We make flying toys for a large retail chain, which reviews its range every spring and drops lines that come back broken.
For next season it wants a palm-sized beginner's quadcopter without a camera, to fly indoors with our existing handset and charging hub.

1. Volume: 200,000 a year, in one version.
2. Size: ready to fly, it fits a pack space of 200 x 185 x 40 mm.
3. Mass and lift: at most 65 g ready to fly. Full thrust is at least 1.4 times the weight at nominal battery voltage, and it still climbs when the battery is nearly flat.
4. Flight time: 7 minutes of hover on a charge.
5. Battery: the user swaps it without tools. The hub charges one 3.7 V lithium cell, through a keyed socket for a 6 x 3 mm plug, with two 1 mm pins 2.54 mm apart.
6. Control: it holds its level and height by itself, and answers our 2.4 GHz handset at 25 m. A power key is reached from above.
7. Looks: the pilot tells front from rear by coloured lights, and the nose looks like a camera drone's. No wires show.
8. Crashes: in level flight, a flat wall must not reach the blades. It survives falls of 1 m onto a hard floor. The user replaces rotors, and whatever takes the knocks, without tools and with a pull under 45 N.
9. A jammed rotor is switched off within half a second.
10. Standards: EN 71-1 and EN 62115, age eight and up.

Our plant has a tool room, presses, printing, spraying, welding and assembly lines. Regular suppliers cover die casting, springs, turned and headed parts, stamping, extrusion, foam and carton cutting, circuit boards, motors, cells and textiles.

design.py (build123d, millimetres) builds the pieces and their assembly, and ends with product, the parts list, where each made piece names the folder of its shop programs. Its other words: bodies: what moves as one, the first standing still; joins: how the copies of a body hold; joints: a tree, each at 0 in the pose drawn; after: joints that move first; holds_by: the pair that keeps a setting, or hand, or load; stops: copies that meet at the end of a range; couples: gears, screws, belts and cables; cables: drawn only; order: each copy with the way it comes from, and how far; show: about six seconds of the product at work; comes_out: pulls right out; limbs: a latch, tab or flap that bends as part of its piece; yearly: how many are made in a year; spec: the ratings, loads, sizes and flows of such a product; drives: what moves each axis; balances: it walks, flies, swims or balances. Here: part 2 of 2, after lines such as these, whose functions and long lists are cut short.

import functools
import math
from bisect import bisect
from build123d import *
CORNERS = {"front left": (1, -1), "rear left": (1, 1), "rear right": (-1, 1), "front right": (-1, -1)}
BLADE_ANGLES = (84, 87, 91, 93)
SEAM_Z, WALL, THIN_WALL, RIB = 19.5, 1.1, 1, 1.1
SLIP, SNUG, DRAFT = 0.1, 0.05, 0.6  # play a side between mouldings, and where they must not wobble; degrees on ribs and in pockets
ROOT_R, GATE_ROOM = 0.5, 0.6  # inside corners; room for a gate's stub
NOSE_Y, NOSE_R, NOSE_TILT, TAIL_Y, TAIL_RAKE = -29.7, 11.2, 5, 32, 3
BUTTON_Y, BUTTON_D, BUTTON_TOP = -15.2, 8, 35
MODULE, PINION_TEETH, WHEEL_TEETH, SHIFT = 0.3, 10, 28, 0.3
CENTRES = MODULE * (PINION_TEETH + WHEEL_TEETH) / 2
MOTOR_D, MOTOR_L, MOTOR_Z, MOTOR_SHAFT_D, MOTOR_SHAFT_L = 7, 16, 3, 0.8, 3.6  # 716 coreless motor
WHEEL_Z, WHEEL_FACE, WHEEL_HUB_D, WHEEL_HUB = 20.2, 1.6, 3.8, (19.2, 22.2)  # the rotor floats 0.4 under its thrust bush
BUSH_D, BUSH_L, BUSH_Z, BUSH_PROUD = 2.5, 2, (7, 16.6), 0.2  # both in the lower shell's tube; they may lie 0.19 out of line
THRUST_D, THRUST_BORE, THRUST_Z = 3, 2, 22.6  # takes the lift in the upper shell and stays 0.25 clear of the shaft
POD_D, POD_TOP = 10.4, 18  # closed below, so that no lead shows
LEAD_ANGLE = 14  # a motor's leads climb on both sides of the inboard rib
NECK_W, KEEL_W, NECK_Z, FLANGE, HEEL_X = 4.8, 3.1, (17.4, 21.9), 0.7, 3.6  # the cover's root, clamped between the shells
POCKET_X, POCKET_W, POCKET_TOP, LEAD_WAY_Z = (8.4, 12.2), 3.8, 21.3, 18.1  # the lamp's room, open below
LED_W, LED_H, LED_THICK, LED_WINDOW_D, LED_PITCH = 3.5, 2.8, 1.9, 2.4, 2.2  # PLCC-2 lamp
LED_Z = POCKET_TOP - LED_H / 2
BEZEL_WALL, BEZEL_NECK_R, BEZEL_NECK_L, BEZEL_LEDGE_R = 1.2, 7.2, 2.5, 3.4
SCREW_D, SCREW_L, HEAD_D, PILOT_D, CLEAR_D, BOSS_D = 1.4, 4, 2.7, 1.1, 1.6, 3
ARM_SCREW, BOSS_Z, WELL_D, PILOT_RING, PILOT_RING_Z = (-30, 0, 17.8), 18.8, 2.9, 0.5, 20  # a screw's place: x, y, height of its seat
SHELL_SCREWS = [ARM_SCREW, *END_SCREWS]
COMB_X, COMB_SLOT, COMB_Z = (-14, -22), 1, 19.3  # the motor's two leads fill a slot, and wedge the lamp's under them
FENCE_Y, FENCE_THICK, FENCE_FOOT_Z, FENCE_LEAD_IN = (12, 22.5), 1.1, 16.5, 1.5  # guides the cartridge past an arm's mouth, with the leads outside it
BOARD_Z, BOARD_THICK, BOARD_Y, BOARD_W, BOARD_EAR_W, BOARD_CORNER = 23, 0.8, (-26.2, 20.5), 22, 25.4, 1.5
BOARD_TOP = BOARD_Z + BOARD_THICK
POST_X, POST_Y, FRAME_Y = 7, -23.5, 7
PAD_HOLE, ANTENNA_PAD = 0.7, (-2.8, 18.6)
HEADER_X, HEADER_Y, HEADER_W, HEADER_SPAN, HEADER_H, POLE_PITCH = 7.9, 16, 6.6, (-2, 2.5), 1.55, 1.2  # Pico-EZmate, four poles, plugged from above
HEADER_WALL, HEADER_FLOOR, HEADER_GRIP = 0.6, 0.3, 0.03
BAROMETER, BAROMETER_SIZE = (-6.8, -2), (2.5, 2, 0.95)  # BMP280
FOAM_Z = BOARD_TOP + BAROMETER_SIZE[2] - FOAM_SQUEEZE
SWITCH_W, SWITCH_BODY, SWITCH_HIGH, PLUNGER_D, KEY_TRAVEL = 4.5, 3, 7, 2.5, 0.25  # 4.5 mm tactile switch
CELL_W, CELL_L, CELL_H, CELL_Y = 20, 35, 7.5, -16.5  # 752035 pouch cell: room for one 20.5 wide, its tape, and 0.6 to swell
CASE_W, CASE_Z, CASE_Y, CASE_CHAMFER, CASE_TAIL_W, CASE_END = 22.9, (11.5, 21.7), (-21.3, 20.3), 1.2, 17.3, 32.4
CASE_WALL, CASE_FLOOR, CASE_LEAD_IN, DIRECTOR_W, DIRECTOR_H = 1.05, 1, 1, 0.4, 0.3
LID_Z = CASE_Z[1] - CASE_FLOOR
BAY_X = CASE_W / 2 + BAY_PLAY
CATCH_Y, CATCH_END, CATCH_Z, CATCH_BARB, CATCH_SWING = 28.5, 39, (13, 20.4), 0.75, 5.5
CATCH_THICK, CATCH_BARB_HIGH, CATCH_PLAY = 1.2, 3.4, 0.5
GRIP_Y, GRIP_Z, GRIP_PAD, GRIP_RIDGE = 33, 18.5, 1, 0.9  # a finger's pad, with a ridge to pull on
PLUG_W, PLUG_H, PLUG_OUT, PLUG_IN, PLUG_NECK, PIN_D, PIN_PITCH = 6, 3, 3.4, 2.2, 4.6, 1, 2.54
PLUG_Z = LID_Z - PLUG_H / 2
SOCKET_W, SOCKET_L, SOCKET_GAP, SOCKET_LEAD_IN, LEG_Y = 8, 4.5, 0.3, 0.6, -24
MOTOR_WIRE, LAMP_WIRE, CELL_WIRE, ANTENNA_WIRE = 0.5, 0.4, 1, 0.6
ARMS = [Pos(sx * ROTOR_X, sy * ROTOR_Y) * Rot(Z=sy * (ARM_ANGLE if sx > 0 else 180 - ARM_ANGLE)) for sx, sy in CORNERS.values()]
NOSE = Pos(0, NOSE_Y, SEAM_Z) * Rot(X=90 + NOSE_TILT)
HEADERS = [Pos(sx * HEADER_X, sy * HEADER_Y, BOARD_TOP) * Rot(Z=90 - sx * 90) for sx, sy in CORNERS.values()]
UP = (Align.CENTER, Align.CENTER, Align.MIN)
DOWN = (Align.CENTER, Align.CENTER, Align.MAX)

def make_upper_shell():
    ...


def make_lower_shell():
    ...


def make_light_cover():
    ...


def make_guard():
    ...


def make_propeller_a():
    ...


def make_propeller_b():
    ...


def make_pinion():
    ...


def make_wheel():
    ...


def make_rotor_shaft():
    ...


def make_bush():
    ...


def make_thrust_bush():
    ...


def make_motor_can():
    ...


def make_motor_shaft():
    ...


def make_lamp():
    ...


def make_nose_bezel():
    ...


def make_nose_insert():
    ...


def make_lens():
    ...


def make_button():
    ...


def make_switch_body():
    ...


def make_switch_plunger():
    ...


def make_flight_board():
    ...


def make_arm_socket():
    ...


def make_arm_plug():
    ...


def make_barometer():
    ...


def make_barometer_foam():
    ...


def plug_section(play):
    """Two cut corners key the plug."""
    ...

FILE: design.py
def make_battery_socket():
    mouth, low = CASE_Y[0] - SOCKET_GAP, PLUG_Z - PLUG_H / 2 - 1
    with BuildPart() as socket:
        with Locations((0, mouth - SOCKET_L / 2, low)):
            Box(SOCKET_W, SOCKET_L, BOARD_Z - low, align=UP)
        extrude(Plane.XZ.offset(-mouth) * plug_section(SLIP), amount=PLUG_OUT, mode=Mode.SUBTRACT)
        loft([Plane.XZ.offset(deep - mouth) * plug_section(SLIP + wider) for deep, wider in ((0, SOCKET_LEAD_IN), (1.5 * SOCKET_LEAD_IN, 0))], ruled=True, mode=Mode.SUBTRACT)
        with BuildSketch(Plane.XZ.offset(2 * SOCKET_LEAD_IN - mouth)), Locations((PIN_PITCH / 2, PLUG_Z), (-PIN_PITCH / 2, PLUG_Z)):
            Circle(PIN_D / 2)
        extrude(amount=PLUG_OUT - SOCKET_LEAD_IN)
        with Locations((PIN_PITCH / 2, LEG_Y, BOARD_Z), (-PIN_PITCH / 2, LEG_Y, BOARD_Z)):
            Cylinder(PIN_D / 2, BOARD_THICK + 0.8, align=UP)
    return socket.part


def make_battery_plug():
    tip = Plane.XZ.offset(PLUG_OUT - CASE_Y[0])
    with BuildPart() as plug:
        extrude(tip * plug_section(0), amount=-PLUG_OUT - PLUG_IN)
        chamfer(plug.faces().sort_by(Axis.Y)[0].edges(), 0.3)
        with Locations((0, CASE_Y[0] + WALL / 2, PLUG_Z)), GridLocations(PLUG_NECK + 2, 1, 2, 1):  # grooves for the tray's wall
            Box(2, WALL + 2 * SLIP, PLUG_H, mode=Mode.SUBTRACT)
        with BuildSketch(tip), Locations((PIN_PITCH / 2, PLUG_Z), (-PIN_PITCH / 2, PLUG_Z)):
            Circle(PIN_D / 2)
        extrude(amount=-PLUG_OUT, mode=Mode.SUBTRACT)
    return plug.part


def make_cell():
    with BuildPart() as cell:
        Box(CELL_W, CELL_L, CELL_H, align=(Align.CENTER, Align.MIN, Align.MIN))
        fillet(cell.edges().filter_by(Axis.Y), 1.6)
    return cell.part


def make_battery_tray():
    (front, rear), floor, half = CASE_Y, CASE_Z[0], CASE_W / 2
    tail = CASE_TAIL_W / 2
    with BuildPart() as tray:
        with BuildSketch(Plane.XY.offset(LID_Z)):
            Polygon((half, front), (half, rear), (tail, rear), (tail, CASE_END), (-tail, CASE_END), (-tail, rear), (-half, rear), (-half, front), align=None)
        extrude(amount=floor - LID_Z, taper=DRAFT)
        chamfer([e for e in tray.edges().group_by(Axis.Z)[0].filter_by(Axis.Y) if e.length > CELL_L], CASE_CHAMFER)
        chamfer(tray.faces().sort_by(Axis.Y)[0].edges().sort_by(Axis.Z)[:-1], CASE_LEAD_IN)
        with BuildPart(mode=Mode.SUBTRACT) as pocket:
            with BuildSketch(Plane.XY.offset(LID_Z)), Locations((0, (front + rear) / 2)):
                Rectangle(CASE_W - 2 * CASE_WALL, rear - front - 2 * WALL)
            extrude(amount=floor + CASE_FLOOR - LID_Z, taper=DRAFT)
            chamfer(pocket.edges().group_by(Axis.Z)[0].filter_by(Axis.Y), CASE_CHAMFER - 0.5)
            chamfer(pocket.faces().sort_by(Axis.Y)[0].edges().sort_by(Axis.Z)[:-1], CASE_LEAD_IN - 0.6)
            fillet(pocket.faces().sort_by(Axis.Y)[-1].edges().sort_by(Axis.Z)[:-1], ROOT_R)
        with BuildPart(mode=Mode.SUBTRACT) as tail_pocket:
            with BuildSketch(Plane.XY.offset(LID_Z)), Locations((0, (rear + CASE_END - WALL) / 2)):
                Rectangle(CASE_TAIL_W - 2 * WALL, CASE_END - WALL - rear)
            extrude(amount=floor + CASE_FLOOR - LID_Z, taper=DRAFT)
            fillet(tail_pocket.edges().sort_by(Axis.Z)[:-4], ROOT_R)
        with Locations((0, front, LID_Z)):
            Box(PLUG_NECK + 2 * SLIP, 3 * WALL, PLUG_H, align=DOWN, mode=Mode.SUBTRACT)
        for side in (1, -1):  # catches: a spring arm, a barb with its ramp ahead, and a finger pad; a hard pinch ends on the tray's tail
            outer, inner = half - 0.05, half - 0.05 - CATCH_THICK
            pad, ridge = outer + GRIP_PAD, outer + GRIP_PAD + GRIP_RIDGE
            arm = [(inner, rear - 0.5), (outer, rear - 0.5), (outer, GRIP_Y), (inner, GRIP_Y)]
            barb = [(outer - 0.4, CATCH_Y - 4), (outer + CATCH_BARB, CATCH_Y - 0.5), (outer + CATCH_BARB, CATCH_Y), (outer - 0.4, CATCH_Y)]
            grip = [(inner + 0.1, GRIP_Y - 1), (outer - 0.1, GRIP_Y - 1), (pad, GRIP_Y + 1), (pad, CATCH_END - 1.6), (ridge, CATCH_END - 1.2), (ridge, CATCH_END - 0.4), (ridge - 0.4, CATCH_END),
                    (outer, CATCH_END), (inner + 0.1, CATCH_END - 4)]
            for outline, top, bottom in ((arm, CATCH_Z[1], CATCH_Z[0]), (barb, CATCH_Z[1], CATCH_Z[1] - CATCH_BARB_HIGH), (grip, GRIP_Z, CATCH_Z[0])):
                with BuildSketch(Plane.XY.offset(top)):
                    Polygon(*[(side * x, y) for x, y in outline][::side], align=None)
                extrude(amount=bottom - top, taper=DRAFT)
    return tray.part


def make_battery_lid():
    (front, rear), half, tail = CASE_Y, CASE_W / 2, CASE_TAIL_W / 2
    with BuildPart() as lid:
        with Locations((0, (front + CASE_END) / 2, LID_Z)):
            Box(CASE_W, CASE_END - front, CASE_FLOOR, align=UP)
        chamfer(lid.edges().filter_by(Axis.Z).group_by(Axis.Y)[0], CASE_LEAD_IN)
        chamfer(lid.edges().group_by(Axis.Z)[-1], 0.4)
        with BuildSketch(Plane.XY.offset(LID_Z)):  # tongues that locate it in the tray for welding
            with Locations((0, (rear + CASE_END - WALL) / 2)):
                RectangleRounded(2 * (tail - WALL - SLIP), CASE_END - WALL - rear - 2 * SLIP, ROOT_R)
                Rectangle(2 * (tail - WALL - SLIP - RIB), CASE_END - WALL - rear - 2 * SLIP - 2 * RIB, mode=Mode.SUBTRACT)
            with Locations((0, front + WALL + 2.2)), GridLocations(2 * (half - CASE_WALL - SLIP) - RIB, 1, 2, 1):
                Rectangle(RIB, 3.5)
        extrude(amount=-0.6)
        side, nose, stern, corner = half - CASE_WALL / 2, front + WALL / 2, CASE_END - WALL / 2, CASE_LEAD_IN + 0.3
        rim = [((PLUG_W / 2, nose), (half - corner, nose)), ((side, front + corner), (side, rear - WALL)), ((tail - WALL / 2, rear), (tail - WALL / 2, stern - 0.4)), ((0, stern), (tail - WALL, stern))]
        for (x0, y0), (x1, y1) in rim:  # energy directors, drawn as moulded: they melt into the tray's rim
            for s in (1, -1):
                with BuildSketch(Plane((s * x0, y0, LID_Z), x_dir=(0, 0, -1), z_dir=(s * (x1 - x0), y1 - y0, 0))):
                    Polygon((0, -DIRECTOR_W / 2), (DIRECTOR_H, 0), (0, DIRECTOR_W / 2), align=None)
                extrude(amount=math.hypot(x1 - x0, y1 - y0))
    return lid.part


def make_screw():
    with BuildPart() as screw:
        Cylinder(HEAD_D / 2, 1.15, align=UP)
        fillet(screw.edges().sort_by(Axis.Z)[-1], 0.45)
        Cylinder(SCREW_D / 2, SCREW_L - 1.1, align=DOWN)
        with Locations((0, 0, -SCREW_L)):
            Cone(0.15, SCREW_D / 2, 1.1, align=UP)
        with Locations((0, 0, 1.15)), PolarLocations(0, 2, angular_range=180):
            Box(1.5, 0.35, 0.7, align=DOWN, mode=Mode.SUBTRACT)
    return screw.part


if __name__ == "__main__":
    cover, guard, lamp, screw, bush = make_light_cover(), make_guard(), make_lamp(), make_screw(), make_bush()
    can, motor_shaft, pinion, wheel, shaft = make_motor_can(), make_motor_shaft(), make_pinion(), make_wheel(), make_rotor_shaft()
    propeller_a, propeller_b = make_propeller_a(), make_propeller_b()
    thrust_bush, arm_socket, arm_plug = make_thrust_bush(), make_arm_socket(), make_arm_plug()
    motors = [arm * Pos(-CENTRES, 0, MOTOR_Z) for arm in ARMS]
    rotors = [arm * Rot(Z=angle) for arm, angle in zip(ARMS, BLADE_ANGLES)]
    lamps = [arm * Pos(POCKET_X[1] - SNUG, 0, LED_Z) * Rot(Y=90) for arm in ARMS]
    switch = Pos(0, BUTTON_Y, BOARD_TOP)
    assembly = Compound(children=[
        Location() * make_lower_shell(),  # Lower shell-1
        Location() * make_upper_shell(),  # Upper shell-1
        NOSE * make_nose_bezel(),  # Nose bezel-1
        NOSE * Pos(Z=BEZEL_WALL) * make_nose_insert(),  # Nose insert-1
        NOSE * Pos(Z=BEZEL_WALL) * make_lens(),  # Lens-1
        Pos(0, BUTTON_Y) * make_button(),  # Button-1
        *[arm * cover for arm in ARMS],  # Light cover
        *[arm * guard for arm in ARMS],  # Guard
        *[place * lamp for place in lamps[::3]],  # Red lamp
        *[place * lamp for place in lamps[1:3]],  # Green lamp
        *[place * can for place in motors[1::2]],  # Motor
        *[place * motor_shaft for place in motors[1::2]],  # Motor shaft
        *[place * can for place in motors[::2]],  # Anticlockwise motor
        *[place * motor_shaft for place in motors[::2]],  # Anticlockwise motor shaft
        *[arm * Pos(-CENTRES, 0) * pinion for arm in ARMS],  # Pinion
        *[arm * Rot(Z=180 / WHEEL_TEETH) * wheel for arm in ARMS],  # Gear wheel
        *[arm * shaft for arm in ARMS],  # Rotor shaft
        *[arm * Pos(Z=z) * bush for z in BUSH_Z for arm in ARMS],  # Bush
        *[arm * Pos(Z=THRUST_Z) * thrust_bush for arm in ARMS],  # Thrust bush
        *[place * propeller_a for place in rotors[::2]],  # Propeller A
        *[place * propeller_b for place in rotors[1::2]],  # Propeller B
        Pos(Z=BOARD_Z) * make_flight_board(),  # Flight board-1
        switch * make_switch_body(),  # Power switch-1
        switch * make_switch_plunger(),  # Switch plunger-1
        *[place * arm_socket for place in HEADERS],  # Arm socket
        *[place * arm_plug for place in HEADERS],  # Arm plug
        Pos(*BAROMETER, BOARD_TOP) * make_barometer(),  # Barometer-1
        Pos(*BAROMETER, FOAM_Z) * make_barometer_foam(),  # Barometer foam-1
        Location() * make_battery_socket(),  # Battery socket-1
        Location() * make_battery_tray(),  # Battery tray-1
        Location() * make_battery_lid(),  # Battery lid-1
        Location() * make_battery_plug(),  # Battery plug-1
        Pos(0, CELL_Y, CASE_Z[0] + CASE_FLOOR) * make_cell(),  # Cell-1
        *[arm * Pos(*seat) * Rot(X=180) * screw for seat in SHELL_SCREWS for arm in ARMS],  # Screw
        *[Pos(x, POST_Y, BOARD_TOP) * screw for x in (POST_X, -POST_X)],  # Screw
    ])


def copies(piece, *numbers):
    return [f"{piece}-{n}" for n in numbers or (1, 2, 3, 4)]


def placed(frame, point, way=None):
    """A point of that frame, or a cable's point and direction there, in the craft's frame."""
    place = [round(v, 2) for v in (frame * Pos(*point)).position]
    if way is None:
        return place
    return ["frame", place, [round(v, 3) for v in ((frame * Pos(*way)).position - frame.position).normalized()]]


def on_arm(k, point, way=None):
    return placed(ARMS[k], point, way)


def lead(k, pole, lamp):
    """One lead from a motor's foot or a lamp's back, through the combs of arm k, past its pilot ring and over its fence, to the arm's plug."""
    d, side = (LAMP_WIRE, 1) if lamp else (MOTOR_WIRE, -1)
    skew, inward = math.prod(list(CORNERS.values())[k]), (-1, 0, 0)
    s = pole * skew * side
    if lamp:
        start = [((POCKET_X[1] - SNUG - LED_THICK - 0.3, s * LED_PITCH / 2, LED_Z - 0.8), (-0.3, -s * 0.2, -1)), ((POCKET_X[0] - 0.3, s * 0.25, LEAD_WAY_Z - 0.3), inward), ((HEEL_X + 0.3, s * 0.2, LEAD_WAY_Z - 0.3), inward),
                 ((2.5, s * 1.1, 17.7), (-0.6, s, 0)), ((-0.5, s * 3.4, 17.6), (-1, s * 0.25, 0)), ((-CENTRES, s * 4.1, 18.3), inward), ((-10.5, s * 2, 18), (-1, -s * 0.7, -0.1))]
    else:
        c, n, r = -math.cos(math.radians(LEAD_ANGLE)), s * math.sin(math.radians(LEAD_ANGLE)), MOTOR_D / 2 + 0.32
        start = [((-CENTRES + 0.7 * c, 0.7 * n, MOTOR_Z), (0, 0, -1)), ((-CENTRES + (r + 0.7) / 2 * c, (r + 0.7) / 2 * n, MOTOR_Z - 1.6), (c, n, 0)),
                 ((-CENTRES + r * c, r * n, MOTOR_Z), (0, 0, 1)), ((-CENTRES + r * c, r * n, POD_TOP - 1.4), (0, 0, 1)), ((-11.2, s * 0.8, 18.4), (-1, -s * 0.25, 0))]
    combs = [((x, s * COMB_SLOT / 4, 17.7 if lamp else 18.2), inward) for x in COMB_X]
    z = BOSS_Z + (0.3 if s == side else 0.85)
    ring = [((ARM_SCREW[0] + 2.8, side * (2.1 if s == side else 1.8), z), (-1, side * 0.35, 0.1)), ((ARM_SCREW[0], side * 2.5, z), inward)]
    across, high = (2 * lamp + (pole < 0) - 1.5) * POLE_PITCH, (HEADER_FLOOR + HEADER_H) / 2
    to_plug = [((BAY_X + FENCE_THICK + 0.6 - HEADER_X, across + skew * 0.6, CASE_Z[1] + 0.7 - BOARD_TOP), (-0.7, -skew * 0.45, 0.7)), ((HEADER_SPAN[1], across, high), inward)]
    colour = ("yellow", "grey")[pole < 0] if lamp else (("white", "black"), ("red", "blue"))[k % 2][pole < 0]
    return {"d": d, "finish": f"{colour} plastic", "through": [on_arm(k, *p) for p in start + combs + ring] + [placed(HEADERS[k], *p) for p in to_plug]}


def outward(k):
    return on_arm(k, (0, 0, 0), (1, 0, 0))[2]


def catch(name, side):
    """The spring arm on one side of the cartridge."""
    xs = sorted((side * (CASE_W / 2 - CATCH_THICK - 0.3), side * (CASE_W / 2 + GRIP_PAD + GRIP_RIDGE + 0.2)))
    return {"name": name, "of": "Battery tray-1", "box": [[xs[0], CASE_Y[1] + 0.1, CATCH_Z[0] - 0.2], [xs[1], CATCH_END + 0.2, CATCH_Z[1] + 0.2]],
            "at": [side * (CASE_W - CATCH_THICK) / 2, CASE_Y[1], sum(CATCH_Z) / 2], "axis": [0, 0, side], "range": [0, CATCH_SWING]}


WHITE, ABOVE, BELOW = "#eef0f0 plastic", [0, 0, 1], [0, 0, -1]
MOTOR = "coreless motor 716 {}, 3.7 V 4 W, 17000 rpm/V, 0.9 ohm, shaft 0.8 knurled"
CLOCKWISE, ANTICLOCKWISE = MOTOR.format("clockwise, red and blue leads"), MOTOR.format("anticlockwise, white and black leads")
SWITCH = "tactile switch TL3305C 4.5 x 4.5 x 7, 12 V 50 mA"
NOSE_WAY = [0, -math.cos(math.radians(NOSE_TILT)), -math.sin(math.radians(NOSE_TILT))]
CARTRIDGE_TRAVEL = TAIL_Y - CASE_Y[0] + PLUG_OUT + 2
LAMPS = ["Red lamp-1", "Green lamp-1", "Green lamp-2", "Red lamp-2"]
MOTORS = [("Anticlockwise motor-1", "Anticlockwise motor shaft-1"), ("Motor-1", "Motor shaft-1"), ("Anticlockwise motor-2", "Anticlockwise motor shaft-2"), ("Motor-2", "Motor shaft-2")]  # each turns against its rotor
PROPELLERS = ["Propeller A-1", "Propeller B-1", "Propeller A-2", "Propeller B-2"]
SPINS = {name: 1 if k % 2 else -1 for k, name in enumerate(CORNERS)}  # 1: anticlockwise from above

product = {
    "name": "Toy quadcopter",
    "yearly": 200000,
    "balances": True,
    "pieces": {
        "Upper shell": {"folder": "upper_shell", "material": "ABS", "finish": WHITE},
        "Lower shell": {"folder": "lower_shell", "material": "ABS", "finish": WHITE},
        "Nose bezel": {"folder": "nose_bezel", "material": "ABS", "finish": "#a3121c paint"},
        "Nose insert": {"folder": "nose_insert", "material": "PC", "finish": "#d4606a plastic"},
        "Lens": {"folder": "lens", "material": "PC", "finish": "#6f746e plastic"},
        "Button": {"folder": "button", "material": "ABS", "finish": WHITE},
        "Light cover": {"folder": "light_cover", "material": "PC", "finish": "#8d969e plastic"},
        "Guard": {"folder": "guard", "material": "PA6", "finish": WHITE},
        "Propeller A": {"folder": "propeller_a", "material": "PP", "finish": WHITE},
        "Propeller B": {"folder": "propeller_b", "material": "PP", "finish": WHITE},
        "Pinion": {"folder": "pinion", "material": "PA6", "finish": "#e8e2cf plastic"},
        "Gear wheel": {"folder": "gear_wheel", "material": "acetal (POM)", "finish": "white plastic"},
        "Rotor shaft": {"folder": "rotor_shaft", "material": "stainless steel 304", "finish": "stainless steel"},
        "Flight board": {"folder": "flight_board", "material": "FR4", "finish": "green plastic"},
        "Barometer foam": {"folder": "barometer_foam", "material": "foam", "finish": "black foam"},
        "Battery tray": {"folder": "battery_tray", "material": "PC-ABS", "finish": WHITE},
        "Battery lid": {"folder": "battery_lid", "material": "PC-ABS", "finish": WHITE},
        "Motor": {"bought": CLOCKWISE, "material": "steel", "finish": "nickel steel", "grams": 2.9},
        "Motor shaft": {"bought": CLOCKWISE, "material": "steel", "finish": "steel", "grams": 0.07},
        "Anticlockwise motor": {"bought": ANTICLOCKWISE, "material": "steel", "finish": "nickel steel", "grams": 2.9},
        "Anticlockwise motor shaft": {"bought": ANTICLOCKWISE, "material": "steel", "finish": "steel", "grams": 0.07},
        "Bush": {"bought": "oiled sintered bronze bush 1.5 x 2.5 x 2", "material": "sintered bronze", "finish": "bronze", "grams": 0.04},
        "Thrust bush": {"bought": "oiled sintered bronze bush 2 x 3 x 2", "material": "sintered bronze", "finish": "bronze", "grams": 0.05},
        "Red lamp": {"bought": "prewired LED PLCC-2 3528 red 2 V 20 mA", "material": "epoxy", "finish": "red plastic", "grams": 0.08},
        "Green lamp": {"bought": "prewired LED PLCC-2 3528 green 2.1 V 20 mA", "material": "epoxy", "finish": "green plastic", "grams": 0.08},
        "Arm socket": {"bought": "Pico-EZmate 78171-0004 keyed socket, four poles, pitch 1.2, 2 A a pole", "material": "PA6", "finish": "black plastic", "grams": 0.04},
        "Arm plug": {"bought": "Pico-EZmate 78172-0004 keyed plug with crimp contacts, four poles, 2 A a pole", "material": "PA6", "finish": "black plastic", "grams": 0.04},
        "Barometer": {"bought": "barometer chip BMP280, 1.7 to 3.6 V", "material": "steel", "finish": "nickel steel", "grams": 0.01},
        "Power switch": {"bought": SWITCH, "material": "PA6", "finish": "black plastic", "grams": 0.12},
        "Switch plunger": {"bought": SWITCH, "material": "PA6", "finish": "black plastic", "grams": 0.03},
        "Battery socket": {"bought": "keyed two-pole battery socket, right angle, 1 mm pins, 9 A", "material": "PA6", "finish": "white plastic", "grams": 0.35},
        "Battery plug": {"bought": "keyed two-pole battery plug, 1 mm contacts, 9 A", "material": "PA6", "finish": "white plastic", "grams": 0.2},
        "Cell": {"bought": "lithium polymer cell 752035, 3.7 V 400 mAh 25C, two leads, with protection circuit whose own thermistor stops charging over 45 C and discharge over 60 C", "material": "aluminium", "finish": "aluminium", "grams": 9.7},
        "Screw": {"bought": "TAPPING 1.4x4"},
    },
    "bodies": {
        "frame": ["Lower shell-1"],
        **{f"{name} rotor": [f"Rotor shaft-{k + 1}", f"Gear wheel-{k + 1}", PROPELLERS[k]] for k, name in enumerate(CORNERS)},
        **{f"{name} armature": [MOTORS[k][1], f"Pinion-{k + 1}"] for k, name in enumerate(CORNERS)},
        "key": ["Button-1", "Switch plunger-1"],
        "cartridge": ["Battery tray-1", "Battery lid-1", "Battery plug-1", "Cell-1"],
    },
    "joins": [
        *[[bush_copy, "Lower shell-1", "press"] for bush_copy in copies("Bush", *range(1, 9))],
        *[[bush_copy, "Upper shell-1", "press"] for bush_copy in copies("Thrust bush")],
        *[[can_copy, "Lower shell-1", "press"] for can_copy, _ in MOTORS],
        *[[f"Pinion-{n}", shaft_copy, "press"] for n, (_, shaft_copy) in enumerate(MOTORS, 1)],
        *[[f"Gear wheel-{n}", f"Rotor shaft-{n}", "press"] for n in (1, 2, 3, 4)],
        *[[PROPELLERS[k], f"Rotor shaft-{k + 1}", "press"] for k in range(4)],
        *[[cover_copy, "Upper shell-1", "press"] for cover_copy in copies("Light cover")],  # its crush ribs; two screws draw it down into the lower shell's vee
        *[[f"Guard-{n}", f"Light cover-{n}", "snap"] for n in (1, 2, 3, 4)],
        *[[lamp_copy, f"Light cover-{n}", "glue"] for n, lamp_copy in enumerate(LAMPS, 1)],
        ["Nose insert-1", "Nose bezel-1", "glue"],
        ["Button-1", "Switch plunger-1", "press"],
        ["Power switch-1", "Flight board-1", "solder"],
        ["Battery socket-1", "Flight board-1", "solder"],
        *[[part_copy, "Flight board-1", "solder"] for part_copy in ("Barometer-1", *copies("Arm socket"))],
        *[[f"Arm plug-{n}", f"Arm socket-{n}", "press"] for n in (1, 2, 3, 4)],
        ["Barometer foam-1", "Upper shell-1", "glue"],  # self-adhesive on its top only
        ["Cell-1", "Battery tray-1", "glue"],  # double-sided tape
        ["Battery lid-1", "Battery tray-1", "weld"],  # ultrasonic
    ],
    "joints": [
        *[{"name": f"{name} rotor", "type": "hinge", "on": "frame", "moves": f"{name} rotor", "at": on_arm(k, (0, 0, WHEEL_Z)), "axis": [0, 0, SPINS[name]]} for k, name in enumerate(CORNERS)],
        *[{"name": f"{name} motor", "type": "hinge", "on": "frame", "moves": f"{name} armature", "at": on_arm(k, (-CENTRES, 0, WHEEL_Z)), "axis": [0, 0, SPINS[name]]} for k, name in enumerate(CORNERS)],
        {"name": "power key", "type": "slide", "on": "frame", "moves": "key", "at": [0, BUTTON_Y, BUTTON_TOP], "axis": BELOW, "range": [0, KEY_TRAVEL], "holds_by": ["Switch plunger-1", "Power switch-1"]},  # returned by the switch's own dome
        {"name": "battery", "type": "slide", "on": "frame", "moves": "cartridge", "at": [0, TAIL_Y, PLUG_Z], "axis": [0, 1, 0], "range": [0, CARTRIDGE_TRAVEL], "comes_out": True,
         "after": {"left catch": CATCH_SWING, "right catch": CATCH_SWING}, "holds_by": ["Battery tray-1", "Lower shell-1"]},  # each barb overlaps its keeper by 0.5
    ],
    "limbs": [catch("left catch", 1), catch("right catch", -1)],
    "stops": [
        {"joint": "power key", "at": KEY_TRAVEL, "between": ["Switch plunger-1", "Power switch-1"]},
        {"joint": "battery", "at": 0, "between": ["Battery tray-1", "Lower shell-1"]},
    ],
    "couples": [{"follows": f"{name} motor", "drive": f"{name} rotor", "ratio": -WHEEL_TEETH / PINION_TEETH, "between": [f"Pinion-{k + 1}", f"Gear wheel-{k + 1}"]} for k, name in enumerate(CORNERS)],
    # Motor constant 0.56 mN m/A, through 28:10 at 93%: 1.5 mN m at 1.1 A and 15,400 rpm, 2.8 mN m at the board's current limit of 2 A.
    # A rotor lifts its quarter of 57 g at 12,300 rpm with 0.95 mN m, and 1.57 times that at 15,400 rpm with 1.5 mN m.
    "drives": [{"joint": f"{name} rotor", "by": list(MOTORS[k]), "rated": 0.0015, "peak": 0.0028, "speed": 92400, "brake": False} for k, name in enumerate(CORNERS)],
    # VBAT: the cell, 3.7 V, 10 A at most, through plug and socket J1 (9 A); 3 A in hover, 4.5 A at full throttle, 8 A with all motors at their limit.
    # +2V8: regulator U5 from VBAT, 40 mA, for controller U1, inertial chip U2, barometer U3, radio U4 and amplifiers U6 to U9.
    # Motors 1 to 4: from VBAT through low-side switches Q1 to Q4 (5 A) with diodes D1 to D4; two 0.5 leads each, to poles 1 and 2 of J2 to J5 (2 A).
    # Each switch has a shunt, R21 to R24, which U1 reads through amplifiers U6 to U9 (0.5 V/A) in every pulse: it holds a motor to 2 A, and stops all four when one stays there for 0.3 s (a jammed rotor: 1.1 J, 1 K).
    # Lamps: from VBAT through 220 ohm each and switch Q5, 5 to 7 mA; two 0.4 leads each, to poles 3 and 4 of J2 to J5. Antenna: a 31 mm wire on U4.
    # Power key SW1 carries only 0.1 mA: it wakes U5, and U1 holds it on; with U5 off, the gate pull-downs stop all motors. No brakes or encoders.
    "cables": [
        *[lead(k, pole, is_lamp) for k in range(4) for pole in (1, -1) for is_lamp in (False, True)],
        *[{"d": CELL_WIRE, "finish": f"{colour} plastic", "through": [["cartridge", [x, CASE_Y[0] + PLUG_IN, PLUG_Z], [0, 1, 0]], ["cartridge", [x, CELL_Y, PLUG_Z], [0, 1, 0]]]}
          for colour, x in (("red", PIN_PITCH / 2), ("black", -PIN_PITCH / 2))],
        {"d": ANTENNA_WIRE, "finish": "grey plastic", "through": [["frame", [*ANTENNA_PAD, BOARD_TOP], ABOVE], ["frame", [0, ANTENNA_PAD[1] - 5, BOARD_TOP + 5], [0, -1, 0]], ["frame", [0, ANTENNA_PAD[1] - 28, BOARD_TOP + 5], [0, -1, 0]]]},
    ],
    "order": [
        {"put": ["Lower shell-1"]},
        {"put": copies("Bush"), "from": BELOW, "travel": 12},
        {"put": copies("Bush", 5, 6, 7, 8), "from": ABOVE, "travel": 10},
        *[step for n, (motor_copies, lamp_copy) in enumerate(zip(MOTORS, LAMPS), 1) for step in (
            {"group": f"motor {n}", "steps": [{"put": list(motor_copies)}, {"put": [f"Pinion-{n}"], "from": ABOVE, "travel": 6}]},
            {"put": [f"@motor {n}"], "from": ABOVE, "travel": 25},
            {"group": f"light {n}", "steps": [{"put": [f"Light cover-{n}"]}, {"put": [lamp_copy], "from": BELOW, "travel": 8}]},
            {"put": [f"@light {n}"], "from": ABOVE, "travel": 20},
            {"group": f"spindle {n}", "steps": [{"put": [f"Rotor shaft-{n}"]}, {"put": [f"Gear wheel-{n}"], "from": ABOVE, "travel": 16}]},
            {"put": [f"@spindle {n}"], "from": ABOVE, "travel": 20})],
        {"group": "board", "steps": [
            {"put": ["Flight board-1"]},
            {"put": ["Barometer-1", *copies("Arm socket")], "from": ABOVE, "travel": 5},
            {"put": ["Power switch-1", "Switch plunger-1"], "from": ABOVE, "travel": 5},
            {"put": ["Battery socket-1"], "from": BELOW, "travel": 5}]},
        {"put": ["@board"], "from": ABOVE, "travel": 20},
        {"put": copies("Screw", 13, 14), "from": ABOVE, "travel": 12},
        {"put": copies("Arm plug"), "from": ABOVE, "travel": 5},
        {"group": "nose", "steps": [
            {"put": ["Nose bezel-1"]},
            {"put": ["Lens-1"], "from": NOSE_WAY, "travel": 5},
            {"put": ["Nose insert-1"], "from": NOSE_WAY, "travel": 5}]},
        {"put": ["@nose"], "from": [0, NOSE_WAY[2], -NOSE_WAY[1]], "travel": 25},
        {"put": ["Button-1"], "from": ABOVE, "travel": 8},
        {"group": "top", "steps": [{"put": ["Upper shell-1"]}, {"put": [*copies("Thrust bush"), "Barometer foam-1"], "from": BELOW, "travel": 12}]},
        {"put": ["@top"], "from": ABOVE, "travel": 25},
        {"put": copies("Screw", *range(1, 13)), "from": BELOW, "travel": 25},
        *[{"put": [f"Guard-{k + 1}"], "from": outward(k), "travel": 10} for k in range(4)],
        {"put": PROPELLERS, "from": ABOVE, "travel": 12},
        {"group": "cartridge", "steps": [
            {"put": ["Battery tray-1"]},
            {"put": ["Cell-1", "Battery plug-1"], "from": ABOVE, "travel": 12},
            {"put": ["Battery lid-1"], "from": ABOVE, "travel": 6}]},
        {"put": ["@cartridge"], "from": [0, 1, 0], "travel": CARTRIDGE_TRAVEL},
    ],
    "show": [
        {"move": {"power key": KEY_TRAVEL}, "seconds": 0.4},
        {"move": {"power key": 0}, "seconds": 0.3},
        {"light": True, "seconds": 0.5},
        {"move": {f"{name} rotor": 360 for name in CORNERS}, "seconds": 1.3},
        {"move": {f"{name} rotor": 3240 for name in CORNERS}, "seconds": 3.5, "steady": True},
    ],
    "spec": {
        "size": [176, 166, 37],
        "grams": 52,
        "volts": 3.7,
        "watts": 11,
        "run_hours": 0.12,
        "loads": [{"on": name, "newtons": 0.2, "way": ABOVE} for name in PROPELLERS],  # full thrust
    },
}
